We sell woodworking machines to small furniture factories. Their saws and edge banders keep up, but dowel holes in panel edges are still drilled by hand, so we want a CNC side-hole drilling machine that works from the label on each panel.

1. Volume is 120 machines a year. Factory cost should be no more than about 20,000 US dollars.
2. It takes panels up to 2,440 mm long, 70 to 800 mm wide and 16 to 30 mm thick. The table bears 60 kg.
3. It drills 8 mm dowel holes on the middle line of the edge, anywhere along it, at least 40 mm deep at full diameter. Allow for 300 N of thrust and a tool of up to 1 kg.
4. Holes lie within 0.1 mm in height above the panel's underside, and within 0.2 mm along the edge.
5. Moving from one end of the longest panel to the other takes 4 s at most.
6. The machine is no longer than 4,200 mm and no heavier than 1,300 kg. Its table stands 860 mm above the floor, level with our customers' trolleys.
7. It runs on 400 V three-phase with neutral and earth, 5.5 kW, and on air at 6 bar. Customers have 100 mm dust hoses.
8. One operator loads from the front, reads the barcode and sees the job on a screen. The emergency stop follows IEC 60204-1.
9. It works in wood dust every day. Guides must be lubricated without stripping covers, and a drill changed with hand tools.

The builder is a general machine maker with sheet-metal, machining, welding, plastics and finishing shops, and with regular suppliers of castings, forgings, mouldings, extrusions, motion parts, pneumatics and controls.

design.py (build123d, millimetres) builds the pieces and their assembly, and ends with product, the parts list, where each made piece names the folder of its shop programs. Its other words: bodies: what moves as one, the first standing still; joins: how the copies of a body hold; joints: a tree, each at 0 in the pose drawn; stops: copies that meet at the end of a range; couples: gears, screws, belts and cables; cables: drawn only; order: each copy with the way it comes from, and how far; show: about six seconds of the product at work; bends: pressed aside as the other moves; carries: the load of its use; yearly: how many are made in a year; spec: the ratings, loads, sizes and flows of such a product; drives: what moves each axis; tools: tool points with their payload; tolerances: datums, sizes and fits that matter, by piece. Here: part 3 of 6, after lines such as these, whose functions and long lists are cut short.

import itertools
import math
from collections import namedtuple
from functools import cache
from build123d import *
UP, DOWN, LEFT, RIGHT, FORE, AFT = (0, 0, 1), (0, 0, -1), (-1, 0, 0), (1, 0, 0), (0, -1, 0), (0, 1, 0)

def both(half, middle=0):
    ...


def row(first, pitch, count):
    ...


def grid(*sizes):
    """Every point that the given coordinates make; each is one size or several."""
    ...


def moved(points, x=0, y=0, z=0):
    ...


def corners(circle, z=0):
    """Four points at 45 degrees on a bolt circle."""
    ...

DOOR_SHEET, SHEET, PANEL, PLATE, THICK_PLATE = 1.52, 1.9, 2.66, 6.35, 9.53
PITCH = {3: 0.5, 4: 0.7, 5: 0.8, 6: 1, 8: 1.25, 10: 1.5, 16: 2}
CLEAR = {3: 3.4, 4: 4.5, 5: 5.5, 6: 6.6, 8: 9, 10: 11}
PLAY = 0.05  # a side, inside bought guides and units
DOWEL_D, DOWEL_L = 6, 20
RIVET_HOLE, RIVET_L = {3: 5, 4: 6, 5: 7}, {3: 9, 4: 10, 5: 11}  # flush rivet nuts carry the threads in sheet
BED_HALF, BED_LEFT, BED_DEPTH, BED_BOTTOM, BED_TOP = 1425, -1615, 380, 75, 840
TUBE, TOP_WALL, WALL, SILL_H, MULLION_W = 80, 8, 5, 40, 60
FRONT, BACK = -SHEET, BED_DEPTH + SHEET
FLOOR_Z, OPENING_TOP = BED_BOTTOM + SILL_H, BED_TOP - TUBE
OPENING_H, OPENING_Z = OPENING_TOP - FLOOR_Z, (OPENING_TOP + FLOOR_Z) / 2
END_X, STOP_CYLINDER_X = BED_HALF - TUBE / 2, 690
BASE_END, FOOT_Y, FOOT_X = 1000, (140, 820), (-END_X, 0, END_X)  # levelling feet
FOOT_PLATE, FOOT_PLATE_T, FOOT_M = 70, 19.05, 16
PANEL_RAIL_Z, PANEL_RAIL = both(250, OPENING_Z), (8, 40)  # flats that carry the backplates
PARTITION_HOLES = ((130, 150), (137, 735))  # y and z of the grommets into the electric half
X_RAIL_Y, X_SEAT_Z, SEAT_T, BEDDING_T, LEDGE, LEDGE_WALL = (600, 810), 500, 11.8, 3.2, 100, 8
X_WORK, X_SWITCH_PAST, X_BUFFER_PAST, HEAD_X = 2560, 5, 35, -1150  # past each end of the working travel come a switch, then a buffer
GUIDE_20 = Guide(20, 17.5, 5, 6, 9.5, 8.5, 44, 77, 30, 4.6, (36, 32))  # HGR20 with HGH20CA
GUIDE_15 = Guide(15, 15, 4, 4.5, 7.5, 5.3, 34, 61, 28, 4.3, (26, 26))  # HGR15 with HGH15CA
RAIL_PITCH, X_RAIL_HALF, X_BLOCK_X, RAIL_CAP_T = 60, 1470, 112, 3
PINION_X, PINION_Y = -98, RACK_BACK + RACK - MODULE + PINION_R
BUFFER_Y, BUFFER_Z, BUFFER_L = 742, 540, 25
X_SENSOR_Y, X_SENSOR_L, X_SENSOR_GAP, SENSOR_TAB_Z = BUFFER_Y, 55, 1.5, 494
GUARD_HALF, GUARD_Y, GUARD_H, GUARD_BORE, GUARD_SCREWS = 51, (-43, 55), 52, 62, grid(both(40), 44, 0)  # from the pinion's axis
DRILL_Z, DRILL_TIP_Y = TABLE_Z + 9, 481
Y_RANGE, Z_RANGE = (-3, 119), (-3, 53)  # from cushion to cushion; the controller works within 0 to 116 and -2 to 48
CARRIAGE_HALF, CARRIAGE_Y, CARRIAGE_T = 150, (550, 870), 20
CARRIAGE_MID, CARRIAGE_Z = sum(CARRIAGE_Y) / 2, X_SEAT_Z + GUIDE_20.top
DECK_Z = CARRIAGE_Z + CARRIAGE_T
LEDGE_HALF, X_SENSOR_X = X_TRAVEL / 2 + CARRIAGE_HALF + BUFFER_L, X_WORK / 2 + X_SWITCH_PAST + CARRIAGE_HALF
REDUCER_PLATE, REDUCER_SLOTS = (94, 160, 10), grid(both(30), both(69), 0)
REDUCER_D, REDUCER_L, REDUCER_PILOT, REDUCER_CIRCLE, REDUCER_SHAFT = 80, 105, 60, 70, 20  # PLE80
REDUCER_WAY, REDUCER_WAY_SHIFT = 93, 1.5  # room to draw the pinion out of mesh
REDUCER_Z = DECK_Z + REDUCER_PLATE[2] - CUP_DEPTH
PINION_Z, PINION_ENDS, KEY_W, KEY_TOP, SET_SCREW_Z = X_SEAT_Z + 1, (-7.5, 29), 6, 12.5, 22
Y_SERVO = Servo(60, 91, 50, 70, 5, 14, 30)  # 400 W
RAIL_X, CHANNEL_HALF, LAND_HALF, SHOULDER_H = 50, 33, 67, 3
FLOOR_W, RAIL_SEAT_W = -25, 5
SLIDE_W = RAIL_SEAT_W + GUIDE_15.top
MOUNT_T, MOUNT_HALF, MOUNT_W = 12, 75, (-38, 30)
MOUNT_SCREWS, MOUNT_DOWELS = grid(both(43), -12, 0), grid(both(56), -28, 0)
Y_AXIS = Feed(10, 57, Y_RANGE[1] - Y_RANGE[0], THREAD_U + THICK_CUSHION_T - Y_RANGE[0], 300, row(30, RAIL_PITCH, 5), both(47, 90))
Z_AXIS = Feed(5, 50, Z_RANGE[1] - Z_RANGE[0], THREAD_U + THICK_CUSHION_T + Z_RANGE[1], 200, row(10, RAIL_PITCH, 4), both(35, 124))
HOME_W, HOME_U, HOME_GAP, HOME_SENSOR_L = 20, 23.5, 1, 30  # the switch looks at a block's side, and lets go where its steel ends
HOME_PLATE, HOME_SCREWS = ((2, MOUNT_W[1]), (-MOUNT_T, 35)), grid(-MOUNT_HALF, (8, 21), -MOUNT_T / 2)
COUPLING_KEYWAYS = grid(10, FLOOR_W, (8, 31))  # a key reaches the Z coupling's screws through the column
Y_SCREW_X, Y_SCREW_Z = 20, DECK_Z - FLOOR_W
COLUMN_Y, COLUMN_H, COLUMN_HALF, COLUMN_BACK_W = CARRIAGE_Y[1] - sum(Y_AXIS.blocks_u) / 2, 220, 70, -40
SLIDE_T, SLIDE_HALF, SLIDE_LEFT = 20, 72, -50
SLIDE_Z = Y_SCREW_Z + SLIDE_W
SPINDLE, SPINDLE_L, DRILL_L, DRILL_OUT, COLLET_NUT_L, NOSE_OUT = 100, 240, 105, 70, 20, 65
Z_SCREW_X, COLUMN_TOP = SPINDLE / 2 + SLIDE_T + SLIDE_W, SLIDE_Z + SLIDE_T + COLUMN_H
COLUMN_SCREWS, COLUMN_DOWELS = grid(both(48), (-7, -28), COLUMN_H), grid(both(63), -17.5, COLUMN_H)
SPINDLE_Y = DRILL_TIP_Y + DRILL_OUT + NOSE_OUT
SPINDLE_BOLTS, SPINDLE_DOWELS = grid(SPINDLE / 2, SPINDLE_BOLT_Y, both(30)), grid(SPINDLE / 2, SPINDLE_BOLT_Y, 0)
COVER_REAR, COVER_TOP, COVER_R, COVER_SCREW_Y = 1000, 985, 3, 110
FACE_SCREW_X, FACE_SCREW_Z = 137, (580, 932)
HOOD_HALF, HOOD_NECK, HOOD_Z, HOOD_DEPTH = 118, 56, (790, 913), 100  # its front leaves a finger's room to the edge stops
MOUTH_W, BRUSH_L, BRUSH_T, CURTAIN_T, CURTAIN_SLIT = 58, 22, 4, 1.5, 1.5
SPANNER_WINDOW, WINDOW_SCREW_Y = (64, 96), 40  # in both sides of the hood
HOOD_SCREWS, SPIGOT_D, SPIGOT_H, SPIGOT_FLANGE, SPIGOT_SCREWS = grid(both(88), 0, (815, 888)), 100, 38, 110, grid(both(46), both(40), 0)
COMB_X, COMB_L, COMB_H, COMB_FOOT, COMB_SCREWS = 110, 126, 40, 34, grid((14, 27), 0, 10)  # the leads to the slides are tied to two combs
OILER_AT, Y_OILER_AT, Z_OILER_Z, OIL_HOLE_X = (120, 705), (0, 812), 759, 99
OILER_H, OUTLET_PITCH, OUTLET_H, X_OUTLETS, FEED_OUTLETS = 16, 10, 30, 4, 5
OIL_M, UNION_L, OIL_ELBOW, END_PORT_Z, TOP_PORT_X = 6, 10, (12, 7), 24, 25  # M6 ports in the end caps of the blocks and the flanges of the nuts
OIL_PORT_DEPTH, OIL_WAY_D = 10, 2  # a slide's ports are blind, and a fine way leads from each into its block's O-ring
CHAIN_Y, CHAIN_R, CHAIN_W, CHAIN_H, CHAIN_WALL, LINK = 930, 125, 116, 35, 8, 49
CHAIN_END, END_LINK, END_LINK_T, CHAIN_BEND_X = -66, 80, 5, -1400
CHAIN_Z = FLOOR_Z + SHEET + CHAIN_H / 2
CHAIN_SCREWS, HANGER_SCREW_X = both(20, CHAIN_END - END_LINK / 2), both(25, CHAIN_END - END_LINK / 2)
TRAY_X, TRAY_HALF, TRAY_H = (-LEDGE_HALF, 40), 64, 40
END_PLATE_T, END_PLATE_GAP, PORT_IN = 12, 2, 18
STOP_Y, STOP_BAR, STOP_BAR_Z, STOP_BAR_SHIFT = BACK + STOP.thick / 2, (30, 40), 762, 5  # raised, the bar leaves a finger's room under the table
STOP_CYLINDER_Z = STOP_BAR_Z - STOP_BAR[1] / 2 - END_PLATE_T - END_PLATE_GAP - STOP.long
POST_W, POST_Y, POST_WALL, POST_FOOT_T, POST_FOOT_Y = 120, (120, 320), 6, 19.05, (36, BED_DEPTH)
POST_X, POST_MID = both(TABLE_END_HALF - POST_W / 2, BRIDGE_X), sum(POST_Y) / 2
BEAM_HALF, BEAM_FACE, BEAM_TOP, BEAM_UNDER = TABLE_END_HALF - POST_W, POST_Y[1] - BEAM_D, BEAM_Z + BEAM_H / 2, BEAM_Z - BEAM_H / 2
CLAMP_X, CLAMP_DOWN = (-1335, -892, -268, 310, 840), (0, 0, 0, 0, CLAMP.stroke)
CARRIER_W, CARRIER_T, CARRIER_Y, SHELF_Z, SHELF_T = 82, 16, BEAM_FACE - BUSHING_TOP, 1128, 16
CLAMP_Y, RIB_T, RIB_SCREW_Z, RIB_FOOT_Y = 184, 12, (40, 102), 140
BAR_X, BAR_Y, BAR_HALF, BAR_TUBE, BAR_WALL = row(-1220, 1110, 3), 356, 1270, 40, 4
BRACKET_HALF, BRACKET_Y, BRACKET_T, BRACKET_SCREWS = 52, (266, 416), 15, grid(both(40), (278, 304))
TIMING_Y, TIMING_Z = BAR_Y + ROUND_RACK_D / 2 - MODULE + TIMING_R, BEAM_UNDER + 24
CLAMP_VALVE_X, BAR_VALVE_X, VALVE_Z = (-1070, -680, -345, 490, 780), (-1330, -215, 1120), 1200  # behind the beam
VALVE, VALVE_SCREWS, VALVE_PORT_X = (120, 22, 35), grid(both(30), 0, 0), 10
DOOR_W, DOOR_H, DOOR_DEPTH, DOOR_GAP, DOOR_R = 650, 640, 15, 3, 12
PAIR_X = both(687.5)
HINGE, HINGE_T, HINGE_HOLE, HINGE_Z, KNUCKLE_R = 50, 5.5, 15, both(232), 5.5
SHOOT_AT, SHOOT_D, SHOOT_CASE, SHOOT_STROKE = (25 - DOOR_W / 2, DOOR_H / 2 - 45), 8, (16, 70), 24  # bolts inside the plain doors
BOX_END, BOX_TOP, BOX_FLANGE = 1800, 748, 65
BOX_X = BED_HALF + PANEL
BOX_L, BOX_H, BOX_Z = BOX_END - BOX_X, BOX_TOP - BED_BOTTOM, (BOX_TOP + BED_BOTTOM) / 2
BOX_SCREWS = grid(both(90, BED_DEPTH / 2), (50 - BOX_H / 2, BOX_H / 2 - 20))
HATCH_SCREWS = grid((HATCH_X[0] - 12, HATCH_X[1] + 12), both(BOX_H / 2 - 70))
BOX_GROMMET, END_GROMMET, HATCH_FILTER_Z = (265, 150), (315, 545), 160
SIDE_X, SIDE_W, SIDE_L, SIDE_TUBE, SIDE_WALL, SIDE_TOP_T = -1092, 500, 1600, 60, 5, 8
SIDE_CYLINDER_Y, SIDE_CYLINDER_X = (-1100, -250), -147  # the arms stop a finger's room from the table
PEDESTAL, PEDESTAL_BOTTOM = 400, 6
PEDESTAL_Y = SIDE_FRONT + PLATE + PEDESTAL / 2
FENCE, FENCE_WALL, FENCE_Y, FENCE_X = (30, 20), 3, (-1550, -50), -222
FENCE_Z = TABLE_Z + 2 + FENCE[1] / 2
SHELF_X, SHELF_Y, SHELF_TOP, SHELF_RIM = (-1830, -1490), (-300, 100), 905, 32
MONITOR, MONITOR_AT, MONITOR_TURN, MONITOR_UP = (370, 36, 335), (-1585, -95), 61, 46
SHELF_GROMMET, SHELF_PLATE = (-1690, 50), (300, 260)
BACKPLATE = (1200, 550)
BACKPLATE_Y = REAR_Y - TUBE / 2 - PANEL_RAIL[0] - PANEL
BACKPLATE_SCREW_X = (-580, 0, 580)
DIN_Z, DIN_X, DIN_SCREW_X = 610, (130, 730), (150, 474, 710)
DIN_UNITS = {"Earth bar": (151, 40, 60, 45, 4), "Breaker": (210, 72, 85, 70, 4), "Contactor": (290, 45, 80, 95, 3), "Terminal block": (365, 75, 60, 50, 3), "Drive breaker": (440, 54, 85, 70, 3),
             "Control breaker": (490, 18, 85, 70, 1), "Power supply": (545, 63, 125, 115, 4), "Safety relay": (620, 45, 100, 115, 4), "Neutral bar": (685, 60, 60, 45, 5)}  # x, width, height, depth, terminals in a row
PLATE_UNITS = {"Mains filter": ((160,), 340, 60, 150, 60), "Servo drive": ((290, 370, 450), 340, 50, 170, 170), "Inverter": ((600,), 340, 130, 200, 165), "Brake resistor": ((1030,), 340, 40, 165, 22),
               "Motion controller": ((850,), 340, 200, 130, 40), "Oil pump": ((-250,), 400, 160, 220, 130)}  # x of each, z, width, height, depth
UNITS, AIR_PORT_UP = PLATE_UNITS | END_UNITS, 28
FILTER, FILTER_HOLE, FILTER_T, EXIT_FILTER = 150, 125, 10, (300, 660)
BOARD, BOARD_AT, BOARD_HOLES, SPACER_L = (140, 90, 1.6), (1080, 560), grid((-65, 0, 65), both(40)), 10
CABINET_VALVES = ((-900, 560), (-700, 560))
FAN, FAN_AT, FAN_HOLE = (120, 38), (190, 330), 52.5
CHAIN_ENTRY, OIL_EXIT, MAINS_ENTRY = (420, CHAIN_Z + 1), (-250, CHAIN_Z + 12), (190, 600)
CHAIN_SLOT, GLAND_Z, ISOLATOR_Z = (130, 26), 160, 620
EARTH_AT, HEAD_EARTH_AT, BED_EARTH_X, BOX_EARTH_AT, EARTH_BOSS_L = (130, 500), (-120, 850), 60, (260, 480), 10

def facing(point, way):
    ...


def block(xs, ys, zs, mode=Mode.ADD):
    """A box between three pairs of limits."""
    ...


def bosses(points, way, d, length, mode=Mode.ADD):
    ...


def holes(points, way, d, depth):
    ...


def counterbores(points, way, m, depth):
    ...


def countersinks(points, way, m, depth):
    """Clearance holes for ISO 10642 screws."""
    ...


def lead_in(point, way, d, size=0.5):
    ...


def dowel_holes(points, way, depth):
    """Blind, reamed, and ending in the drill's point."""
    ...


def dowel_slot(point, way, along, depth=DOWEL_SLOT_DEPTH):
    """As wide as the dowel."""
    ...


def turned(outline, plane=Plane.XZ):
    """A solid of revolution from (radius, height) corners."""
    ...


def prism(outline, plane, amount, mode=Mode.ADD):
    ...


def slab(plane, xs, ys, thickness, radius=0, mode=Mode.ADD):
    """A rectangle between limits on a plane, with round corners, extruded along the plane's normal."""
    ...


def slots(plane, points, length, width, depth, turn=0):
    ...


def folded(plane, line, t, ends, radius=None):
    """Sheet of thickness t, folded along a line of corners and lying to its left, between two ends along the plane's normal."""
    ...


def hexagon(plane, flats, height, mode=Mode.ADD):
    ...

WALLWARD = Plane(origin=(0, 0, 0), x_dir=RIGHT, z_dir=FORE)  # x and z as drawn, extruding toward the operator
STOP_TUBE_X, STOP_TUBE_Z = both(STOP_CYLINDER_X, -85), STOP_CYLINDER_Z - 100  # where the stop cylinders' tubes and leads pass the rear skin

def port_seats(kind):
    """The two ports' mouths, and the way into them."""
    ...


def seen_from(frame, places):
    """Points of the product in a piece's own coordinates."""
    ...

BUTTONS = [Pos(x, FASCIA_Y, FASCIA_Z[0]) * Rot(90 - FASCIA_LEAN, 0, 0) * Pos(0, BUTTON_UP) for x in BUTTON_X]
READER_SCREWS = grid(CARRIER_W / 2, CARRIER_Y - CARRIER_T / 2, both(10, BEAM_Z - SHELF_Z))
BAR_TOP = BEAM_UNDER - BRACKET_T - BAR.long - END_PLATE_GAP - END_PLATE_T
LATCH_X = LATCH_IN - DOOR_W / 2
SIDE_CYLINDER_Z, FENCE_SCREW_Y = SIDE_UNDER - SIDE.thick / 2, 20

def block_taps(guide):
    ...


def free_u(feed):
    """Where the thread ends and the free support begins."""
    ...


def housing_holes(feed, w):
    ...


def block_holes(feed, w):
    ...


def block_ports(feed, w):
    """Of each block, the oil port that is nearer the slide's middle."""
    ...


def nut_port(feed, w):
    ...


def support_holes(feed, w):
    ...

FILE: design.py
def make_motor_mount():
    with BuildPart() as mount:
        slab(Plane.XY, both(MOUNT_HALF), MOUNT_W, -MOUNT_T, 4)
        holes([(0, 0, 0)], DOWN, Y_SERVO.pilot, MOUNT_T)
        lead_in((0, 0, -MOUNT_T), UP, Y_SERVO.pilot)
        holes(corners(Y_SERVO.circle), DOWN, Y_SERVO.screw, MOUNT_T)
        holes(MOUNT_SCREWS, DOWN, CLEAR[6], MOUNT_T)
        holes(MOUNT_DOWELS[:1], DOWN, DOWEL_D, MOUNT_T)
        dowel_slot(MOUNT_DOWELS[1], DOWN, RIGHT, MOUNT_T)
        holes(HOME_SCREWS, RIGHT, 4, 11)
    return mount.part


def make_home_plate():
    with BuildPart() as plate:
        slab(Plane.YZ.offset(-MOUNT_HALF), *HOME_PLATE, -PANEL, 3)
        holes(HOME_SCREWS, LEFT, CLEAR[4], PANEL)
        holes([(-MOUNT_HALF, HOME_W, HOME_U)], LEFT, 8.5, PANEL)
    return plate.part


def feed_base(feed, back, frame):
    """The tapped holes that a ball screw axis needs in its base."""
    toward, along = Plane(frame).y_dir, Plane(frame).z_dir
    at = lambda points: [(frame * Pos(*p)).position for p in points]
    holes(at(grid(both(RAIL_X), RAIL_SEAT_W, feed.rail_holes)), -toward, GUIDE_15.screw, 14)
    holes(at(support_holes(feed, FLOOR_W)), -toward, 6, FLOOR_W - back)
    holes(at(MOUNT_SCREWS), along, 6, 18)
    dowel_holes(at(MOUNT_DOWELS), along, 12)


# The head's frames, with the spindle's axis on x = 0
HEAD = Pos(HEAD_X)
Y_FRAME = Plane((Y_SCREW_X, CARRIAGE_Y[1], Y_SCREW_Z), x_dir=RIGHT, z_dir=FORE).location
Z_FRAME = Plane((Z_SCREW_X, COLUMN_Y, COLUMN_TOP), x_dir=FORE, z_dir=DOWN).location
CARRIAGE_AT, SLIDE_AT = Pos(0, CARRIAGE_MID, CARRIAGE_Z), Pos(0, COLUMN_Y, SLIDE_Z)
Z_PLATE_AT, SPINDLE_AT = Pos(SPINDLE / 2, COLUMN_Y, DRILL_Z), Pos(0, SPINDLE_Y, DRILL_Z)
X_BLOCK_HOLES = [(x + dx, y + dy, DECK_Z) for x, y in grid(both(X_BLOCK_X), X_RAIL_Y) for dx, dy, _ in block_taps(GUIDE_20)[0][0]]
COVER_SCREWS = grid(both(COVER_SCREW_Y, CARRIAGE_MID), CARRIAGE_Z + CARRIAGE_T / 2)
COMBS = (Pos(COMB_X, CARRIAGE_Y[1], CARRIAGE_Z), Pos(COMB_X, COLUMN_Y + COLUMN_HALF, COLUMN_TOP - COMB_H))
OILERS = (Pos(*OILER_AT, DECK_Z), Pos(*Y_OILER_AT, SLIDE_Z + SLIDE_T), Plane((SPINDLE / 2, COLUMN_Y, Z_OILER_Z), x_dir=UP, z_dir=LEFT).location)


def on(frame, points):
    return [frame * Pos(*p) for p in points]


SLIDE_DOWELS, Z_PLATE_DOWELS = seen_from(SLIDE_AT, on(Z_FRAME, COLUMN_DOWELS)), seen_from(Z_PLATE_AT, on(SPINDLE_AT, SPINDLE_DOWELS))


def oil_outlets(count, z):
    return grid(0, row(OUTLET_PITCH * (1 - count) / 2, OUTLET_PITCH, count), z)


def oiler_half(count):
    return OUTLET_PITCH * count / 2 + 14


def oiler_screws(count, z=0):
    return grid(0, both(oiler_half(count) - 6), z)


def oil_ways(feed, frame, oiler, plate):
    """The holes that a slide's plate has for its distributor, the ports of its blocks and its nut's union."""
    inward, ports = -Plane(frame).y_dir, seen_from(plate, on(frame, block_ports(feed, SLIDE_W + SLIDE_T)))
    holes(seen_from(plate, on(oiler, oiler_screws(FEED_OUTLETS))), inward, 5, SLIDE_T)
    holes(ports, inward, OIL_M, OIL_PORT_DEPTH)
    core = OIL_M - PITCH[OIL_M]
    with Locations(*[facing(Vector(p) + inward * OIL_PORT_DEPTH, inward) for p in ports]):  # the tap drill's point
        Cone(core / 2, 0, 0.3 * core, align=(Align.CENTER, Align.CENTER, Align.MIN), mode=Mode.SUBTRACT)
    holes(ports, inward, OIL_WAY_D, SLIDE_T)
    holes(seen_from(plate, on(frame, nut_port(feed, SLIDE_W + SLIDE_T))), inward, 12, SLIDE_T)


def make_carriage():
    ends, seat = both(CARRIAGE_Y[1] - CARRIAGE_MID), Y_SCREW_Z + RAIL_SEAT_W - CARRIAGE_Z
    with BuildPart() as carriage:
        block(both(CARRIAGE_HALF), ends, (0, CARRIAGE_T))
        for side in (-1, 1):
            block((Y_SCREW_X + side * CHANNEL_HALF, Y_SCREW_X + side * LAND_HALF), ends, (0, seat))
        block((Y_SCREW_X - LAND_HALF, Y_SCREW_X - RAIL_X - GUIDE_15.width / 2), ends, (seat, seat + SHOULDER_H))  # shoulder for the master rail
        holes([(PINION_X, PINION_Y + REDUCER_WAY_SHIFT - CARRIAGE_MID, 0)], UP, REDUCER_WAY, CARRIAGE_T)
        counterbores(seen_from(CARRIAGE_AT, X_BLOCK_HOLES), DOWN, GUIDE_20.screw, CARRIAGE_T)
        holes([(PINION_X + x, PINION_Y - CARRIAGE_MID + y, 0) for x, y, _ in REDUCER_SLOTS], UP, 6, CARRIAGE_T)
        holes([(PINION_X + x, PINION_Y - CARRIAGE_MID + y, 0) for x, y, _ in GUARD_SCREWS], UP, 5, CARRIAGE_T)
        holes(moved(oil_outlets(X_OUTLETS, 0), OIL_HOLE_X, OILER_AT[1] - CARRIAGE_MID), UP, CLEAR[6], CARRIAGE_T)  # the oil lines go down to the X blocks
        holes(moved(oiler_screws(X_OUTLETS), OILER_AT[0], OILER_AT[1] - CARRIAGE_MID), UP, 5, CARRIAGE_T)
        holes([(HEAD_EARTH_AT[0], HEAD_EARTH_AT[1] - CARRIAGE_MID, 0)], UP, 5, CARRIAGE_T)
        feed_base(Y_AXIS, CARRIAGE_Z - Y_SCREW_Z, CARRIAGE_AT.inverse() * Y_FRAME)
        for side in (-1, 1):
            holes(seen_from(CARRIAGE_AT, [(side * CARRIAGE_HALF, y, z) for y, z in COVER_SCREWS]), (-side, 0, 0), 5, 12)
        holes(grid(HANGER_SCREW_X, ends[1], CARRIAGE_T / 2), FORE, 6, 18)
        holes(seen_from(CARRIAGE_AT, on(COMBS[0], COMB_SCREWS)), FORE, 4, 11)
    return carriage.part


def make_y_slide():
    with BuildPart() as slide:
        slab(Plane.XY, (SLIDE_LEFT, Z_SCREW_X - COLUMN_BACK_W), both(SLIDE_HALF), SLIDE_T, 3)
        counterbores(seen_from(SLIDE_AT, on(Y_FRAME, block_holes(Y_AXIS, SLIDE_W + SLIDE_T))), DOWN, GUIDE_15.screw, SLIDE_T)
        counterbores(seen_from(SLIDE_AT, on(Y_FRAME, housing_holes(Y_AXIS, SLIDE_W + SLIDE_T))), DOWN, 5, SLIDE_T)
        counterbores(seen_from(SLIDE_AT, on(Z_FRAME * Pos(0, 0, SLIDE_T), COLUMN_SCREWS)), UP, 8, SLIDE_T)
        dowel_holes(SLIDE_DOWELS[:1], DOWN, 12)
        dowel_slot(SLIDE_DOWELS[1], DOWN, AFT)
        oil_ways(Y_AXIS, Y_FRAME, OILERS[1], SLIDE_AT)
    return slide.part


def make_column():
    with BuildPart() as column:
        block(both(COLUMN_HALF), (COLUMN_BACK_W, RAIL_SEAT_W), (0, COLUMN_H))
        block(both(CHANNEL_HALF), (FLOOR_W, RAIL_SEAT_W), (0, COLUMN_H), Mode.SUBTRACT)
        block((-COLUMN_HALF, -RAIL_X - GUIDE_15.width / 2), (RAIL_SEAT_W, RAIL_SEAT_W + SHOULDER_H), (0, COLUMN_H))  # shoulder for the master rail
        feed_base(Z_AXIS, COLUMN_BACK_W, Location())
        holes(COUPLING_KEYWAYS, FORE, CLEAR[8], FLOOR_W - COLUMN_BACK_W)
        holes(COLUMN_SCREWS, DOWN, 8, 18)
        dowel_holes(COLUMN_DOWELS, DOWN, 12)
        holes(seen_from(Z_FRAME, on(COMBS[1], COMB_SCREWS)), RIGHT, 4, 11)
    return column.part


def make_z_plate():
    nose, chin, top = -100, -55, 46
    foot = COLUMN_TOP - Z_AXIS.blocks_u[1] - DRILL_Z - 35
    with BuildPart() as plate:
        with BuildSketch(Plane.YZ) as outline:
            Polygon((-SLIDE_HALF, foot), (SLIDE_HALF, foot), (SLIDE_HALF, top), (nose, top), (nose, chin), (-SLIDE_HALF, chin - 30), align=None)
            fillet(outline.vertices().sort_by_distance((-SLIDE_HALF, chin - 30))[0], 15)
            fillet(outline.vertices().group_by(Axis.Y)[-1] + outline.vertices().group_by(Axis.Y)[0], 5)
        extrude(amount=SLIDE_T)
        counterbores(seen_from(Z_PLATE_AT, on(Z_FRAME, block_holes(Z_AXIS, SLIDE_W + SLIDE_T))), RIGHT, GUIDE_15.screw, SLIDE_T)
        counterbores(seen_from(Z_PLATE_AT, on(Z_FRAME, housing_holes(Z_AXIS, SLIDE_W + SLIDE_T))), RIGHT, 5, SLIDE_T)
        counterbores(seen_from(Z_PLATE_AT, on(SPINDLE_AT * Pos(SLIDE_T), SPINDLE_BOLTS)), LEFT, 8, SLIDE_T)
        holes(Z_PLATE_DOWELS[:1], RIGHT, DOWEL_D, SLIDE_T)
        dowel_slot(Z_PLATE_DOWELS[1], RIGHT, AFT)
        oil_ways(Z_AXIS, Z_FRAME, OILERS[2], Z_PLATE_AT)
    return plate.part


def make_lead_comb():
    """Its foot lies on y = 0; the leads stand side by side on its -x face, tied through the holes."""
    with BuildPart() as comb:
        folded(Plane.XY, [(0, COMB_L), (0, 0), (COMB_FOOT, 0)], SHEET, (0, COMB_H))
        holes(COMB_SCREWS, AFT, CLEAR[4], SHEET)
        holes(grid(0, row(14, 8, 14), COMB_H - 8), RIGHT, 4, SHEET)
    return comb.part


# Spindle: the body's front face on y = 0, the drill toward -y

AXIAL = Plane.XY  # outlines are (radius, y)
SPINDLE_TAPS = [(SPINDLE_BOLTS, LEFT, 8, 16)]
SPINDLE_PLUG = (-SPINDLE / 2 - 16, SPINDLE_L - 20, 0)
SHAFT_END, SHANK_D = 6 - NOSE_OUT, 10  # ER25


def make_spindle_motor():
    half = SPINDLE / 2
    with BuildPart() as motor:
        slab(WALLWARD, both(half), both(half), 30 - SPINDLE_L, 6)
        slab(WALLWARD.offset(30 - SPINDLE_L), both(half - 3), both(half - 3), -30, 12)  # fan cover
        for x in row(-30, 12, 6):  # cooling grooves
            block(both(2, x), (18, SPINDLE_L - 45), (half - 4, half), Mode.SUBTRACT)
        turned([(0, -30), (28, -30), (33, -26), (33, -6), (40, -6), (40, 0), (0, 0)], AXIAL)
        block((SPINDLE_PLUG[0] - 14, -half + 1), (SPINDLE_PLUG[1] - 70, SPINDLE_PLUG[1] - 15), both(20))  # terminal box
        bosses([SPINDLE_PLUG], FORE, 18, 15)
        holes([(0, -30, 0)], AFT, 32 + 2 * PLAY, 40)
        holes([(0, 10, 0)], AFT, 48 + 2 * PLAY, SPINDLE_L - 50)
        holes(*SPINDLE_TAPS[0])
        holes(SPINDLE_DOWELS, LEFT, DOWEL_D, 12)
    return motor.part

def make_spindle_shaft():
    with BuildPart() as shaft:
        turned([(12.5, SHAFT_END), (16, SHAFT_END), (16, 10 + PLAY), (24, 10 + PLAY), (24, SPINDLE_L - 40 - PLAY), (0, SPINDLE_L - 40 - PLAY), (0, SHAFT_END + 36), (8.5, SHAFT_END + 36), (8.5, SHAFT_END + 28.5)], AXIAL)
        for side in (-1, 1):  # spanner flats
            block((side * 13.5, side * 16), (SHAFT_END + 19, SHAFT_END + 28), both(16), Mode.SUBTRACT)
    return shaft.part


def make_collet():
    with BuildPart() as collet:
        turned([(SHANK_D / 2, -NOSE_OUT), (9.5, -NOSE_OUT), (12.5, SHAFT_END - 1), (12.5, SHAFT_END), (8.57, SHAFT_END + 28), (SHANK_D / 2, SHAFT_END + 28)], AXIAL)
        with Locations(Rot(90, 0, 0) * Pos(0, 0, NOSE_OUT - 14)), PolarLocations(9, 6):  # slits
            Box(10, 0.8, 28, mode=Mode.SUBTRACT)
    return collet.part


def make_collet_nut():
    front, back = -NOSE_OUT, COLLET_NUT_L - NOSE_OUT
    with BuildPart() as nut:
        turned([(9.5, front), (17, front), (21, front + 4), (21, back), (16, back), (16, SHAFT_END - 1), (12.5, SHAFT_END - 1)], AXIAL)
        with Locations(Rot(90, 0, 0) * Pos(0, 0, NOSE_OUT - 6)), PolarLocations(21, 6):  # spanner slots
            Box(4, 5, 12, mode=Mode.SUBTRACT)
    return nut.part


def make_drill():
    """8 mm brad point drill on a 10 mm shank; its tip is on z = 0."""
    flutes = DRILL_OUT - 5
    with BuildPart() as drill:
        with BuildSketch(Plane.XY.offset(2), mode=Mode.PRIVATE) as section:
            Circle(4)
            with Locations((3.4, 0), (-3.4, 0)):
                Circle(2.3, mode=Mode.SUBTRACT)
        add(Solid.extrude_linear_with_rotation(section.sketch.face(), (0, 0, 2), (0, 0, flutes - 2), 450))
        turned([(0, 0), (1, 2), (0, 2)])
        turned([(0, flutes), (4.2, flutes), (SHANK_D / 2, flutes + 3), (SHANK_D / 2, DRILL_L), (0, DRILL_L)])
    return drill.part


# Head cover and dust hood: y from the cover's front, z as in the product

COVER_L, HOOD_OPENING = COVER_REAR - CARRIAGE_Y[0], (HOOD_Z[0] + 16, DRILL_Z + Z_RANGE[1] + SPINDLE / 2 + 4)
WINDOW_HALF, MOUTH_Z, MOUTH_H = SPINDLE / 2 + 3, DRILL_Z + sum(Z_RANGE) / 2, MOUTH_W + Z_RANGE[1] - Z_RANGE[0]


def make_cover_roof():
    with BuildPart() as roof:
        folded(Plane.YZ, [(COVER_L, CARRIAGE_Z), (COVER_L, COVER_TOP), (2 * SHEET, COVER_TOP)], SHEET, both(CARRIAGE_HALF), COVER_R)
        slots(WALLWARD.offset(-COVER_L), grid(both(65), row(820, 16, 8)), 110, 6, SHEET)  # cooling air for the spindle
    return roof.part


def cover_side(hand):
    outer = CARRIAGE_HALF + SHEET
    with BuildPart() as side:
        with BuildSketch(Plane.YZ.offset(CARRIAGE_HALF)) as outline:
            Polygon((2 * SHEET, CARRIAGE_Z), (COVER_L, CARRIAGE_Z), (COVER_L, COVER_TOP), (2 * SHEET, COVER_TOP), align=None)
            fillet(outline.vertices().sort_by_distance((COVER_L, COVER_TOP))[0], COVER_R + SHEET)
        extrude(amount=SHEET)
        folded(Plane.XY, [(FACE_SCREW_X - 12, 0), (outer, 0), (outer, 10)], SHEET, (DECK_Z + 4, COVER_TOP))
        slab(Plane.YZ.offset(CARRIAGE_HALF), both(18, BUFFER_Y - CARRIAGE_Y[0]), (CARRIAGE_Z - 10, BUFFER_Z + 18), SHEET, 5, Mode.SUBTRACT)
        holes([(CARRIAGE_HALF, y - CARRIAGE_Y[0], z) for y, z in COVER_SCREWS], RIGHT, CLEAR[5], SHEET)
        holes(grid(FACE_SCREW_X, 0, FACE_SCREW_Z), AFT, RIVET_HOLE[4], SHEET)
        if hand < 0:
            mirror(about=Plane.YZ, mode=Mode.REPLACE)
    return side.part


def make_cover_left():
    return cover_side(-1)


def make_cover_right():
    return cover_side(1)


def make_cover_face():
    with BuildPart() as face:
        slab(WALLWARD, both(CARRIAGE_HALF), (CARRIAGE_Z, COVER_TOP), PANEL, 3)
        slab(WALLWARD, both(WINDOW_HALF), HOOD_OPENING, PANEL, 3, Mode.SUBTRACT)
        holes(grid(both(FACE_SCREW_X), 0, FACE_SCREW_Z) + HOOD_SCREWS, FORE, CLEAR[4] + 0.5, PANEL)
    return face.part


def make_curtain():
    """Shuts the hood off from the inside of the head. The collet nut clears its slot, and the spindle's body parts its fingers."""
    (low, high), fingers = HOOD_OPENING, 8
    with BuildPart() as curtain:
        slab(WALLWARD, both(WINDOW_HALF + 10), (low - 10, COVER_TOP - SHEET - 1), -CURTAIN_T, 3)
        slots(WALLWARD, [(0, MOUTH_Z)], MOUTH_H, MOUTH_W, -CURTAIN_T, 90)
        slots(WALLWARD, grid(0, row(low + 1, (high - low - 2) / fingers, fingers + 1)), 2 * WINDOW_HALF, CURTAIN_SLIT, -CURTAIN_T)
        block(both(CURTAIN_SLIT / 2), (0, CURTAIN_T), (low + 1, high - 1), Mode.SUBTRACT)
    return curtain.part


HOOD_LID_Z = COVER_TOP - PANEL
HOOD_LINE = [(0, HOOD_Z[0]), (HOOD_HALF, HOOD_Z[0]), (HOOD_HALF, HOOD_Z[1]), (HOOD_NECK, HOOD_Z[1]), (HOOD_NECK, HOOD_LID_Z)]


WINDOW_Z_MID = sum(HOOD_Z) / 2
WINDOW_SCREWS = grid(HOOD_HALF, both(WINDOW_SCREW_Y), WINDOW_Z_MID)


def make_hood_wall():
    """With the spindle 80 forward, a spanner reaches its flats through one wall's window, and one the collet nut through the other's."""
    with BuildPart() as wall:
        folded(WALLWARD, HOOD_LINE, SHEET, both(HOOD_DEPTH / 2 - PANEL))
        slab(Plane.YZ.offset(HOOD_HALF), both(SPANNER_WINDOW[0] / 2), both(SPANNER_WINDOW[1] / 2, WINDOW_Z_MID), -SHEET, 5, Mode.SUBTRACT)
        holes(WINDOW_SCREWS, LEFT, RIVET_HOLE[4], SHEET)
    return wall.part


def make_hood_hatch():
    with BuildPart() as hatch:
        slab(Plane.YZ.offset(HOOD_HALF), both(HOOD_DEPTH / 2 - 2), both(SPANNER_WINDOW[1] / 2 + 7, WINDOW_Z_MID), SHEET, 5)
        holes(WINDOW_SCREWS, RIGHT, CLEAR[4], SHEET)
    return hatch.part


def make_thumb_screw():
    """DIN 653 M4; its knurl is left off"""
    with BuildPart() as screw:
        turned([(0, -10), (1.5, -10), (2, -9.5), (2, 0), (7.5, 0), (8, 0.5), (8, 3), (7.5, 3.5), (0, 3.5)])
    return screw.part


def make_hood_front():
    with BuildPart() as front:
        with BuildSketch(WALLWARD) as outline:
            Polygon(*HOOD_LINE[1:], *[(-x, z) for x, z in HOOD_LINE[:0:-1]], align=None)
            fillet(outline.vertices().filter_by_position(Axis.Y, HOOD_Z[0], HOOD_Z[1]), 2 * SHEET)
        extrude(amount=PANEL)
        slots(WALLWARD, [(0, MOUTH_Z)], MOUTH_H, MOUTH_W, PANEL, 90)  # the collet nut passes
    return front.part


def make_hood_brush():
    """Carries the hood's mouth on toward the panel's edge; its bristles are drawn as a wall"""
    with BuildPart() as brush:
        with BuildSketch(WALLWARD):
            SlotOverall(MOUTH_H + 2 * BRUSH_T, MOUTH_W + 2 * BRUSH_T, rotation=90)
            SlotOverall(MOUTH_H, MOUTH_W, rotation=90, mode=Mode.SUBTRACT)
        extrude(amount=BRUSH_L)
    return brush.part


def make_hood_back():
    with BuildPart() as back:
        slab(WALLWARD, both(HOOD_HALF), HOOD_Z, PANEL, 2 * SHEET)
        slab(WALLWARD, both(WINDOW_HALF), (HOOD_OPENING[0], COVER_TOP), PANEL, 3, Mode.SUBTRACT)
        holes(HOOD_SCREWS, FORE, RIVET_HOLE[4], PANEL)
    return back.part


def make_hood_lid():
    with BuildPart() as lid:
        slab(Plane.XY, both(HOOD_NECK), both(HOOD_DEPTH / 2), PANEL, 2)
        holes([(0, 0, 0)], UP, SPIGOT_D - 6, PANEL)
        holes(SPIGOT_SCREWS, UP, RIVET_HOLE[4], PANEL)
    return lid.part


def make_dust_spigot():
    with BuildPart() as spigot:
        slab(Plane.XY, both(SPIGOT_FLANGE / 2), both(SPIGOT_FLANGE / 2), 2, 5)
        bosses([(0, 0, 0)], UP, SPIGOT_D, SPIGOT_H)
        holes([(0, 0, 0)], UP, SPIGOT_D - 4, SPIGOT_H)
        holes(SPIGOT_SCREWS, UP, CLEAR[4], 2)
    return spigot.part


# Central oiling

def make_oil_distributor(count):
    """The main line passes from end to end, and a metering valve feeds each outlet."""
    with BuildPart() as oiler:
        block(both(9), both(oiler_half(count)), (0, OILER_H))
        bosses(oil_outlets(count, OILER_H), UP, 8, OUTLET_H - OILER_H)
        holes(oiler_screws(count), UP, CLEAR[5], OILER_H)
    return oiler.part


def make_oil_union():
    with BuildPart() as union:
        bosses([(0, 0, 0)], DOWN, OIL_M, 5)
        hexagon(Plane.XY, 8, UNION_L)
        holes([(0, 0, -5)], UP, 2, UNION_L + 5)
    return union.part


def make_oil_elbow():
    """The tube leaves along +x."""
    reach, height = OIL_ELBOW
    with BuildPart() as elbow:
        bosses([(0, 0, 0)], DOWN, OIL_M, 5)
        hexagon(Plane.XY, 9, height + 4)
        bosses([(0, 0, height)], RIGHT, 7, reach)
        holes([(0, 0, -5)], UP, 2, height + 6)
        holes([(0, 0, height)], RIGHT, 2, reach)
    return elbow.part


# Cable chain

CHAIN_TOP_Z, MOVING_END = CHAIN_Z + 2 * CHAIN_R, HEAD_X + CHAIN_END
HANGER_Z = CHAIN_TOP_Z + CHAIN_H / 2 + 0.2 + END_LINK_T


def make_cable_chain():
    """From its fixed end along the tray, round the bend and back to the head; the links are one piece, as they lie"""
    lower = round((CHAIN_END - END_LINK - CHAIN_BEND_X) / LINK)
    pins = [(CHAIN_END - END_LINK + (CHAIN_BEND_X - CHAIN_END + END_LINK) * k / lower, 0) for k in range(lower)]
    pins += [(CHAIN_BEND_X - CHAIN_R * math.sin(math.pi * k / 8), CHAIN_R - CHAIN_R * math.cos(math.pi * k / 8)) for k in range(9)]
    upper = round((MOVING_END - END_LINK - CHAIN_BEND_X) / LINK)
    pins += [(CHAIN_BEND_X + (MOVING_END - END_LINK - CHAIN_BEND_X) * (k + 1) / upper, 2 * CHAIN_R) for k in range(upper)]
    links = [Pos((a[0] + b[0]) / 2, (a[1] + b[1]) / 2) * Rot(0, 0, math.degrees(math.atan2(b[1] - a[1], b[0] - a[0]))) for a, b in zip(pins, pins[1:])]
    ends = [Pos(CHAIN_END - END_LINK / 2, 0)]
    with BuildSketch() as side:
        with Locations(*links):
            Rectangle(LINK - 6, CHAIN_H)
        with Locations(*pins):
            Rectangle(20, 20, rotation=45)
        with Locations(*ends):
            Rectangle(END_LINK, CHAIN_H)
    with BuildSketch() as bars:
        with Locations(*links), Locations(*grid(0, both(CHAIN_H / 2 - 2.5))):
            Rectangle(16, 4)
        with Locations(*ends), Locations(*grid(0, both(CHAIN_H / 2 - 2.5))):
            Rectangle(END_LINK - 10, END_LINK_T)
    with BuildPart() as chain:
        extrude([(WALLWARD.offset(y) * side.sketch).face() for y in (-CHAIN_W / 2, CHAIN_W / 2 - CHAIN_WALL)], CHAIN_WALL, dir=FORE)
        extrude((WALLWARD.offset(CHAIN_WALL - CHAIN_W / 2) * bars.sketch).faces(), CHAIN_W - 2 * CHAIN_WALL, dir=FORE)
        holes(grid(CHAIN_SCREWS, 0, -CHAIN_H / 2), UP, CLEAR[5], END_LINK_T)
    return chain.part


def make_chain_end():
    """The moving end link, whose cheeks straddle the last link."""
    ends, inside = (CHAIN_END - END_LINK - 15, CHAIN_END), CHAIN_W / 2 + 0.2
    with BuildPart() as link:
        block(ends, both(inside + 4), (-END_LINK_T - CHAIN_H, 0))
        block(ends, both(inside), (-END_LINK_T - CHAIN_H, -END_LINK_T), Mode.SUBTRACT)
        countersinks(grid(CHAIN_SCREWS, 0, -END_LINK_T), UP, 5, END_LINK_T)
    return link.part


def make_chain_tray():
    with BuildPart() as tray:
        folded(Plane.YZ, [(-TRAY_HALF, TRAY_H), (-TRAY_HALF, 0), (TRAY_HALF, 0), (TRAY_HALF, TRAY_H)], SHEET, TRAY_X)
        holes(grid(CHAIN_SCREWS, 0, 0), UP, CLEAR[5], SHEET)
    return tray.part


def make_chain_hanger():
    low = HANGER_Z - CARRIAGE_Z
    with BuildPart() as hanger:
        folded(Plane.YZ, [(0, CARRIAGE_T), (0, low), (CHAIN_Y + CHAIN_W / 2 - CARRIAGE_Y[1], low)], PANEL, (CHAIN_END - END_LINK, CHAIN_END))
        holes(grid(HANGER_SCREW_X, 0, CARRIAGE_T / 2), AFT, CLEAR[6], PANEL)
        holes(grid(CHAIN_SCREWS, CHAIN_Y - CARRIAGE_Y[1], low), UP, CLEAR[5], PANEL)
    return hanger.part


# Electrics and air: the back of each unit on y = 0, its front toward -y

DIN_DEPTH, LUG = 7.5, 14


def unit_screws(name):
    xs, z, _, h, _ = UNITS[name]
    return grid(xs, both(h / 2 + LUG / 2, z))


def backplate(pair, nuts):
    with BuildPart() as plate:
        slab(WALLWARD, both(BACKPLATE[0] / 2), both(BACKPLATE[1] / 2), PANEL, 6)
        holes(grid(BACKPLATE_SCREW_X, 0, [z - OPENING_Z for z in PANEL_RAIL_Z]), FORE, CLEAR[8], PANEL)
        for m, points in nuts.items():
            holes([(x - pair, 0, z - OPENING_Z) for x, z in points], FORE, RIVET_HOLE[m], PANEL)
    return plate.part


ELECTRIC_UNITS, AIR_UNITS, OUTER_UNITS = ("Mains filter", "Servo drive", "Inverter", "Brake resistor", "Motion controller"), ("Oil pump",), ("Air unit", "Dump valve")
BOARD_SCREWS = [(BOARD_AT[0] + x, BOARD_AT[1] + z) for x, z in BOARD_HOLES]
CABINET_VALVE_SCREWS = [(x + dx, z) for x, z in CABINET_VALVES for dx, _, _ in VALVE_SCREWS]
ELECTRIC_NUTS = {3: BOARD_SCREWS, 4: grid(DIN_SCREW_X, DIN_Z), 5: [EARTH_AT, *[p for name in ELECTRIC_UNITS for p in unit_screws(name)]]}
AIR_NUTS = {4: CABINET_VALVE_SCREWS, 5: [p for name in AIR_UNITS for p in unit_screws(name)]}


def make_electric_backplate():
    return backplate(PAIR_X[1], ELECTRIC_NUTS)


def make_air_backplate():
    return backplate(PAIR_X[0], AIR_NUTS)


def make_din_rail():
    """Top-hat rail TS 35, EN 60715."""
    half = [(0, 13.5), (1 - DIN_DEPTH, 13.5), (1 - DIN_DEPTH, 17.5), (-DIN_DEPTH, 17.5), (-DIN_DEPTH, 12.5), (-1, 12.5)]
    with BuildPart() as rail:
        prism([*half, *[(y, -z) for y, z in half[::-1]]], Plane.YZ.offset(DIN_X[0]), DIN_X[1] - DIN_X[0])
        holes(grid(DIN_SCREW_X, 0, 0), FORE, CLEAR[4], 1)
    return rail.part


def make_din_unit(name):
    """A unit that clips on the rail, with a row of terminals above and below its front."""
    _, w, h, depth, poles = DIN_UNITS[name]
    with BuildPart() as unit:
        block(both(w / 2), (-4, 14 - depth), both(h / 2))
        block(both(w / 2), (-4, -depth), both(h / 2 - 18))
        block(both(w / 2), (-DIN_DEPTH, 1 - DIN_DEPTH), both(17.5 + PLAY), Mode.SUBTRACT)
        block(both(w / 2), (-DIN_DEPTH, 0), both(17), Mode.SUBTRACT)
        holes(grid(row(w / poles / 2 - w / 2, w / poles, poles), 14 - depth, both(h / 2 - 9)), AFT, 7, 5)
        if "breaker" in name.lower():
            block(both(w / 2 - 4), (-depth, -depth - 9), (2, 10))
    return unit.part


def cased_unit(name):
    """The screw lugs above and below a unit's case, whose width, height and depth it returns."""
    _, _, w, h, depth = UNITS[name]
    block(both(min(w / 2, 20)), (0, -2), both(h / 2 + LUG))
    holes(grid(0, 0, both(h / 2 + LUG / 2)), FORE, CLEAR[5], 2)
    return w, h, depth


def make_mains_filter():
    with BuildPart() as case:
        w, h, depth = cased_unit("Mains filter")
        slab(WALLWARD, both(w / 2), both(h / 2), depth, 4)
    return case.part


def make_servo_drive():
    with BuildPart() as drive:
        w, h, depth = cased_unit("Servo drive")
        block(both(w / 2), (0, -depth), both(h / 2))
        for y in row(-15, -12, 6):  # heat sink
            block((w / 2 - 12, w / 2), (y, y - 7), both(h / 2), Mode.SUBTRACT)
        block(both(18), (-depth, 2 - depth), (h / 2 - 28, h / 2 - 10), Mode.SUBTRACT)  # display
        block((-20, -6), (-depth, -depth - 12), (-70, 30))  # power plug
    return drive.part


def make_inverter():
    with BuildPart() as inverter:
        w, h, depth = cased_unit("Inverter")
        slab(WALLWARD, both(w / 2), both(h / 2), depth, 6)
        slab(WALLWARD.offset(depth), both(35), (5, 85), 8, 4)  # keypad
        for z in row(-85, 10, 4):
            block(both(45), (-depth, 3 - depth), (z, z + 4), Mode.SUBTRACT)
    return inverter.part


def make_brake_resistor():
    with BuildPart() as resistor:
        w, h, depth = cased_unit("Brake resistor")
        block(both(w / 2), (0, -depth), both(h / 2))
        for x in row(-12, 8, 4):  # cooling ribs
            block(both(2, x), (-depth, 3 - depth), both(h / 2), Mode.SUBTRACT)
    return resistor.part


def make_supply_terminals():
    """L1, L2, L3, N and PE under a cover."""
    with BuildPart() as terminals:
        w, h, depth = cased_unit("Supply terminals")
        slab(WALLWARD, both(w / 2), both(h / 2), depth, 3)
        holes(grid(row(-36, 18, 5), -depth, both(h / 2 - 12)), AFT, 7, 5)
    return terminals.part


def make_motion_controller():
    with BuildPart() as controller:
        w, h, depth = cased_unit("Motion controller")
        slab(WALLWARD, both(w / 2), both(h / 2), depth, 3)
        for z in both(h / 2 - 12):  # pluggable terminals
            block(both(w / 2 - 10), (-depth, -depth - 10), both(6, z))
    return controller.part


def make_air_unit():
    """Filter and regulator with its gauge and pressure switch."""
    with BuildPart() as unit:
        w, h, depth = cased_unit("Air unit")
        block(both(20), (0, -2), both(h / 2))
        block(both(w / 2), (0, -depth), (5, 50))
        bosses([(0, -depth / 2 - 2, 5)], DOWN, 46, h / 2 - 5)
        bosses([(0, -depth / 2 - 2, 50)], UP, 38, 38)
        bosses([(0, -depth, AIR_PORT_UP)], FORE, 42, 20)
    return unit.part


def make_dump_valve():
    """With its coil off it shuts the supply and vents every cylinder; switched on, it fills them slowly."""
    with BuildPart() as valve:
        w, h, depth = cased_unit("Dump valve")
        block(both(20), (0, -2), both(h / 2))
        block(both(w / 2), (0, -depth), both(22))
        block(both(15), (-20, -50), (22, h / 2))  # coil
        bosses([(0, -35, -22)], DOWN, 20, h / 2 - 22)  # silencer
    return valve.part


def make_oil_pump():
    with BuildPart() as pump:
        w, h, depth = cased_unit("Oil pump")
        block(both(20), (0, -2), both(h / 2))
        slab(Plane.XY.offset(-h / 2), both(w / 2), (-depth, -1), 0.6 * h, 15)  # tank
        slab(Plane.XY.offset(0.1 * h), (-w / 2, 25), (10 - depth, -1), 0.4 * h, 6)  # motor and timer
        bosses([(52, 35 - depth, 0.1 * h)], UP, 40, 16)  # filler cap
    return pump.part


def make_io_board():
    with BuildPart() as board:
        slab(Plane.XY, both(BOARD[0] / 2), both(BOARD[1] / 2), BOARD[2])
        holes([(x, y, 0) for x, y in BOARD_HOLES], UP, 3.2, BOARD[2])
    return board.part


SPACER_TAPS = [([(0, 0, SPACER_L)], DOWN, 3, 7)]


def make_spacer():
    with BuildPart() as spacer:
        hexagon(Plane.XY, 5.5, SPACER_L)
        bosses([(0, 0, 0)], DOWN, 3, 5)
        holes(*SPACER_TAPS[0])
    return spacer.part


def make_fan():
    size, depth = FAN
    with BuildPart() as fan:
        slab(Plane.XY, both(size / 2), both(size / 2), depth, 6)
        holes([(0, 0, 0)], UP, size - 6, depth)
        bosses([(0, 0, 2)], UP, 45, depth - 4)
        with Locations((0, 0, depth / 2)), PolarLocations(39, 5):
            Box(39, 34, 2, rotation=(40, 0, 0))
        holes(grid(both(FAN_HOLE), both(FAN_HOLE), 0), UP, CLEAR[4], depth)
    return fan.part


def make_air_filter():
    """Snaps into a sheet whose face is on z = 0, with its louvres falling outward; the mat behind them is left out"""
    half, clear = FILTER_HOLE / 2 - 0.1, FILTER_HOLE / 2 - 4
    with BuildPart() as louvre:
        slab(Plane.XY, both(FILTER / 2), both(FILTER / 2), FILTER_T, 6)
        slab(Plane.XY, both(half), both(half), -18, 3)
        for side in (-1, 1):  # barbs
            prism([(side * half, -SHEET), (side * (half + 0.7), -SHEET), (side * half, -SHEET - 6)], Plane.XZ.offset(-15), 30)
        slab(Plane.XY, both(half - 1.5), both(half - 1.5), -18, 2, Mode.SUBTRACT)
        for y in row(-46, 12, 9):
            prism([(y, 0), (y + 8, 0), (y - 2, FILTER_T), (y - 10, FILTER_T)], Plane.YZ.offset(-clear), 2 * clear, Mode.SUBTRACT)
    return louvre.part


def make_slot_grommet():
    length, width = CHAIN_SLOT
    with BuildPart() as grommet:
        for y, depth, lip in ((-2, 2, 4), (0, SHEET, 0), (SHEET, 2, 2)):
            with BuildSketch(WALLWARD.offset(y)):
                SlotOverall(length + lip, width + lip)
            extrude(amount=depth)
        slots(WALLWARD.offset(-2), [(0, 0)], length - 4, width - 4, SHEET + 4)
    return grommet.part


def make_gland():
    with BuildPart() as gland:
        turned([(0, -10), (12.5, -10), (12.5, 0), (14, 0), (14, 22), (9, 28), (0, 28)])
        hexagon(Plane.XY, 30, 6)
        holes([(0, 0, -10)], UP, 14, 38)
    return gland.part


ISOLATOR_NECK, ISOLATOR_SHAFT, ISOLATOR_SHAFT_L, ISOLATOR_LUG, ISOLATOR_TURN = 22, 8, 25, 3, 90


def make_isolator():
    """Rotary main switch; its body is behind the panel, with a threaded neck through it."""
    with BuildPart() as switch:
        slab(Plane.XY.offset(-SHEET), both(32), both(32), -60, 5)
        bosses([(0, 0, -SHEET)], UP, ISOLATOR_NECK, 12)
        holes([(0, 0, 12 - SHEET)], DOWN, ISOLATOR_SHAFT + 2 * PLAY, ISOLATOR_SHAFT_L + 12)
    return switch.part


def make_isolator_plate():
    """Screws onto the switch's neck, and carries the knob."""
    with BuildPart() as plate:
        bosses([(0, 0, 0)], UP, 62, 14)
        holes([(0, 0, 0)], UP, ISOLATOR_NECK, 12)
        holes([(0, 0, 0)], UP, ISOLATOR_SHAFT + 2 * PLAY, 14)
        with BuildSketch(Plane.XY.offset(14)):  # a quarter turn for the knob's lug
            Circle(25)
            Circle(15, mode=Mode.SUBTRACT)
            with Locations((ISOLATOR_LUG / 2, -ISOLATOR_LUG / 2)):
                Rectangle(30, 30, align=(Align.MAX, Align.MIN), mode=Mode.INTERSECT)
        extrude(amount=-4, mode=Mode.SUBTRACT)
    return plate.part


def make_isolator_knob():
    """Its shaft turns the switch's cams; the square by which it drives them is left off"""
    with BuildPart() as knob:
        slab(Plane.XY.offset(14 + PLAY), both(7), both(29), 18, 5)
        bosses([(0, 0, -ISOLATOR_SHAFT_L)], UP, ISOLATOR_SHAFT, ISOLATOR_SHAFT_L + 15)
        bosses([(0, 0, 12 - PLAY)], DOWN, 14, 1.5)
        block(both(ISOLATOR_LUG / 2), (16, 24), (10.5, 15))
    return knob.part


COMPUTER, COMPUTER_X = (100, 280, 300), -1640


def make_computer():
    w, depth, h = COMPUTER
    with BuildPart() as computer:
        slab(Plane.XY.offset(8), both(w / 2), both(depth / 2), h, 4)
        bosses(grid(both(w / 2 - 14), both(depth / 2 - 25), 0), UP, 18, 8)
        for z in row(40, 12, 8):
            block(both(w / 2 - 15), (depth / 2 - 3, depth / 2), (z, z + 5), Mode.SUBTRACT)
    return computer.part


# Where each copy stands

def seats(points, way, frame=Location()):
    """Places whose z points the given way: a screw's head looks that way."""
    return [frame * facing(p, way) for p in points]


def at(points, turn=Location()):
    return [Pos(*p) * turn for p in points]


def within(frames, places):
    return [frame * place for frame in frames for place in places]


def elbows(kind, cylinders, way):
    mouths, inward = port_seats(kind)
    return within(cylinders, [Plane(p, x_dir=way, z_dir=-Vector(inward)).location for p in mouths])


def tool_z(kind):
    return -kind.long - END_PLATE_GAP - END_PLATE_T


ALONG_Y, UPRIGHT, HALF_TURN = Rot(0, 0, 90), Rot(0, -90, 0), Rot(0, 0, 180)
FEET = [*grid(FOOT_X, FOOT_Y), *grid(both(PEDESTAL / 2 - 60, SIDE_X), PEDESTAL_Y)]
FOOT_PLATE_Z = BED_BOTTOM - FOOT_PLATE_T
FEEDS = (HEAD * Y_FRAME, HEAD * Z_FRAME)
NUTS = [frame * Pos(0, 0, feed.nut_u) for frame, feed in zip(FEEDS, (Y_AXIS, Z_AXIS))]
FREE_ENDS = [frame * Pos(0, 0, free_u(feed)) for frame, feed in zip(FEEDS, (Y_AXIS, Z_AXIS))]
RAILWISE = Plane((0, RAIL_SEAT_W, 0), x_dir=UP, z_dir=AFT).location
REDUCER = HEAD * Pos(PINION_X, PINION_Y, REDUCER_Z)
SERVOS = (REDUCER * Plane((0, 0, REDUCER_L), x_dir=AFT, z_dir=DOWN).location, FEEDS[0] * Pos(0, 0, -MOUNT_T), FEEDS[1] * Pos(0, 0, -MOUNT_T) * HALF_TURN)
COVER = HEAD * Pos(0, CARRIAGE_Y[0])
ISOLATOR = facing((BOX_END, BED_DEPTH / 2, ISOLATOR_Z), RIGHT)
HOOD = COVER * Pos(0, -PANEL)
LID = HOOD * Pos(0, -HOOD_DEPTH / 2, HOOD_LID_Z)
HOOD_WALLS = [HOOD * Pos(0, -HOOD_DEPTH / 2) * turn for turn in (Location(), HALF_TURN)]
X_BLOCKS = [Pos(HEAD_X + side * X_BLOCK_X, y, X_SEAT_Z) * turn for side, turn in ((-1, Location()), (1, HALF_TURN)) for y in X_RAIL_Y]  # their oil ports face each other
OIL_ELBOW_WAYS = ((DOWN, DOWN, LEFT, LEFT), (RIGHT, RIGHT, LEFT, LEFT))  # in the Y and the Z frame
PINION, GUARD, REDUCER_DECK = (HEAD * Pos(PINION_X, PINION_Y, z) for z in (PINION_Z, CARRIAGE_Z, DECK_Z))
SWITCH_TABS = [Pos(x, X_SENSOR_Y, SENSOR_TAB_Z) * turn for x, turn in zip(both(X_SENSOR_X), (HALF_TURN, Location()))]
CLAMPS = at(grid(CLAMP_X, 0, SHELF_Z))
CLAMP_BODIES = [clamp * Pos(0, CLAMP_Y, -SHELF_T) for clamp in CLAMPS]
CLAMP_RODS = [body * Pos(0, 0, -down) for body, down in zip(CLAMP_BODIES, CLAMP_DOWN)]
BAR_BODIES = [Pos(x, BAR_Y, BEAM_UNDER - BRACKET_T) * Rot(0, 0, turn) for x, turn in zip(BAR_X, (180, 180, 0))]
BAR_Z = BAR_TOP - BAR_TUBE / 2
SHAFT_BLOCKS = at(grid(BAR_X, TIMING_Y, BEAM_UNDER))
CLIPS = [clamp * Plane(READER_SCREWS[0], x_dir=FORE, z_dir=RIGHT).location for clamp in CLAMPS[1:]]
STOP_BODIES = [Plane((x, STOP_Y, STOP_CYLINDER_Z), x_dir=AFT, z_dir=DOWN).location for x in both(STOP_CYLINDER_X)]
STOP_FACE = STOP_Y - STOP_BAR_SHIFT + STOP_BAR[0] / 2
SIDE_BODIES = [Plane((SIDE_X + SIDE_CYLINDER_X, y, SIDE_CYLINDER_Z), x_dir=DOWN, z_dir=RIGHT).location for y in SIDE_CYLINDER_Y]
VALVES = at(grid(CLAMP_VALVE_X + BAR_VALVE_X, POST_Y[1], VALVE_Z)) + at([(x, BACKPLATE_Y, z) for x, z in CABINET_VALVES], HALF_TURN)
DOORS = [Plane((pair + side * (DOOR_W + DOOR_GAP) / 2, FRONT, OPENING_Z), x_dir=(side, 0, 0), z_dir=AFT).location for pair in PAIR_X for side in (-1, 1)]
HINGES = within(DOORS, at(grid((DOOR_W + DOOR_GAP) / 2, HINGE_Z, 0)))
LATCHES = [leaf * Pos(LATCH_X) for leaf in DOORS[1::2]]
SHOOTS = within(DOORS[0::2], [Pos(SHOOT_AT[0], side * SHOOT_AT[1], DOOR_SHEET) * turn for side, turn in ((-1, HALF_TURN), (1, Location()))])
DOOR_STOPS = [Plane((pair, FRONT + DOOR_DEPTH, z), x_dir=way, z_dir=AFT).location for pair in PAIR_X for z, way in ((FLOOR_Z, LEFT), (OPENING_TOP, RIGHT))]
BOXES = [Pos(-BOX_X, BED_DEPTH / 2, BOX_Z) * HALF_TURN, Pos(BOX_X, BED_DEPTH / 2, BOX_Z)]
MONITOR_PLACE = Pos(*MONITOR_AT, SHELF_TOP) * Rot(0, 0, MONITOR_TURN)
BOARD_PLACE = Plane((BOARD_AT[0], BACKPLATE_Y - SPACER_L, BOARD_AT[1]), x_dir=RIGHT, z_dir=FORE).location
FAN_PLACE = Plane((BED_HALF, *FAN_AT), x_dir=AFT, z_dir=LEFT).location
EARTHS = [facing((EARTH_AT[0], BACKPLATE_Y, EARTH_AT[1]), FORE), HEAD * Pos(*HEAD_EARTH_AT, DECK_Z),
          facing((BED_EARTH_X, BED_DEPTH - TUBE - PANEL_RAIL[0], PANEL_RAIL_Z[1]), FORE), facing((BOX_END - SHEET - EARTH_BOSS_L, *BOX_EARTH_AT), LEFT)]
GREEN_BUTTONS, RED_BUTTONS, STOP_BUTTON = BUTTONS[1::2], BUTTONS[0::4], BUTTONS[2:3]
FENCE_SEATS = at(grid(SIDE_X + FENCE_X, [y for arm in SIDE_CYLINDER_Y for y in both(FENCE_SCREW_Y, arm)], FENCE_Z + FENCE[1] / 2))
BOX_SEATS = [seats([(0, y - BED_DEPTH / 2, z) for y, z in BOX_SCREWS], RIGHT, box) for box in BOXES]
HATCH_SEATS = [seats([(side * (BOX_X + x), BACK, BOX_Z + z) for x, z in HATCH_SCREWS], AFT) for side in (-1, 1)]
FACE_SEATS = [seats(grid(x, 0, FACE_SCREW_Z), FORE, COVER) for x in both(FACE_SCREW_X)]
FAN_SEATS = on(FAN_PLACE, grid(both(FAN_HOLE), both(FAN_HOLE), 0))
END_WALL_X = {"Supply terminals": BOX_X, "Air unit": BOX_END, "Dump valve": BOX_END}
END_SEATS = {name: seats([(x, y, z) for y, z in unit_screws(name)], RIGHT) for name, x in END_WALL_X.items()}
UNIT_SEATS = {name: seats([(x, BACKPLATE_Y, z) for x, z in unit_screws(name)], FORE) for name in PLATE_UNITS} | END_SEATS
WINDOW_SEATS = [seats(WINDOW_SCREWS, RIGHT, wall) for wall in HOOD_WALLS]

GROMMETS = {
    "bed": seats(grid(STOP_TUBE_X, BACK, STOP_TUBE_Z) + [(OIL_EXIT[0], BACK, OIL_EXIT[1])], AFT) + seats([(-SHEET / 2, y, z) for y, z in PARTITION_HOLES], LEFT),
    "boxes": at([(-BOX_X - BOX_GROMMET[0], BOX_GROMMET[1], BOX_TOP), (POST_X[0], POST_MID, BOX_TOP)]) + seats([(BOX_END, *END_GROMMET)], RIGHT),
    "shelf": at([(*SHELF_GROMMET, SHELF_TOP)]),
}

# Rivet nuts: their thread, the copy that they are set in, and their places
RIVET_NUTS = [
    (5, "Fence-1", FENCE_SEATS), (5, "Left end sheet-1", BOX_SEATS[0]), (5, "Right end sheet-1", BOX_SEATS[1]), (4, "Right end sheet-1", FAN_SEATS),
    (4, "Box back-1", HATCH_SEATS[0]), (4, "Box back-2", HATCH_SEATS[1]), (4, "Cover left-1", FACE_SEATS[0]), (4, "Cover right-1", FACE_SEATS[1]),
    (4, "Hood back-1", seats(HOOD_SCREWS, AFT, HOOD)), (4, "Hood lid-1", on(LID, moved(SPIGOT_SCREWS, z=PANEL))), (4, "Hood wall-1", WINDOW_SEATS[0]), (4, "Hood wall-2", WINDOW_SEATS[1]),
    (5, "Right end sheet-1", END_SEATS["Supply terminals"]), (5, "Right box shell-1", END_SEATS["Air unit"] + END_SEATS["Dump valve"]),
    *[(m, plate, seats([(x, BACKPLATE_Y, z) for x, z in points], FORE))
      for plate, nuts in (("Electric backplate-1", ELECTRIC_NUTS), ("Air backplate-1", AIR_NUTS)) for m, points in nuts.items()],
]


def rivet_nuts(m):
    return [place for size, _, places in RIVET_NUTS if size == m for place in places]


def raised(places, height):
    return within(places, [Pos(0, 0, height)])


def in_boxes(y):
    """Flat pieces of both end boxes, with their middle plane at y."""
    return [box * Pos(0, side * (y - BED_DEPTH / 2)) for box, side in zip(BOXES, (-1, 1))]
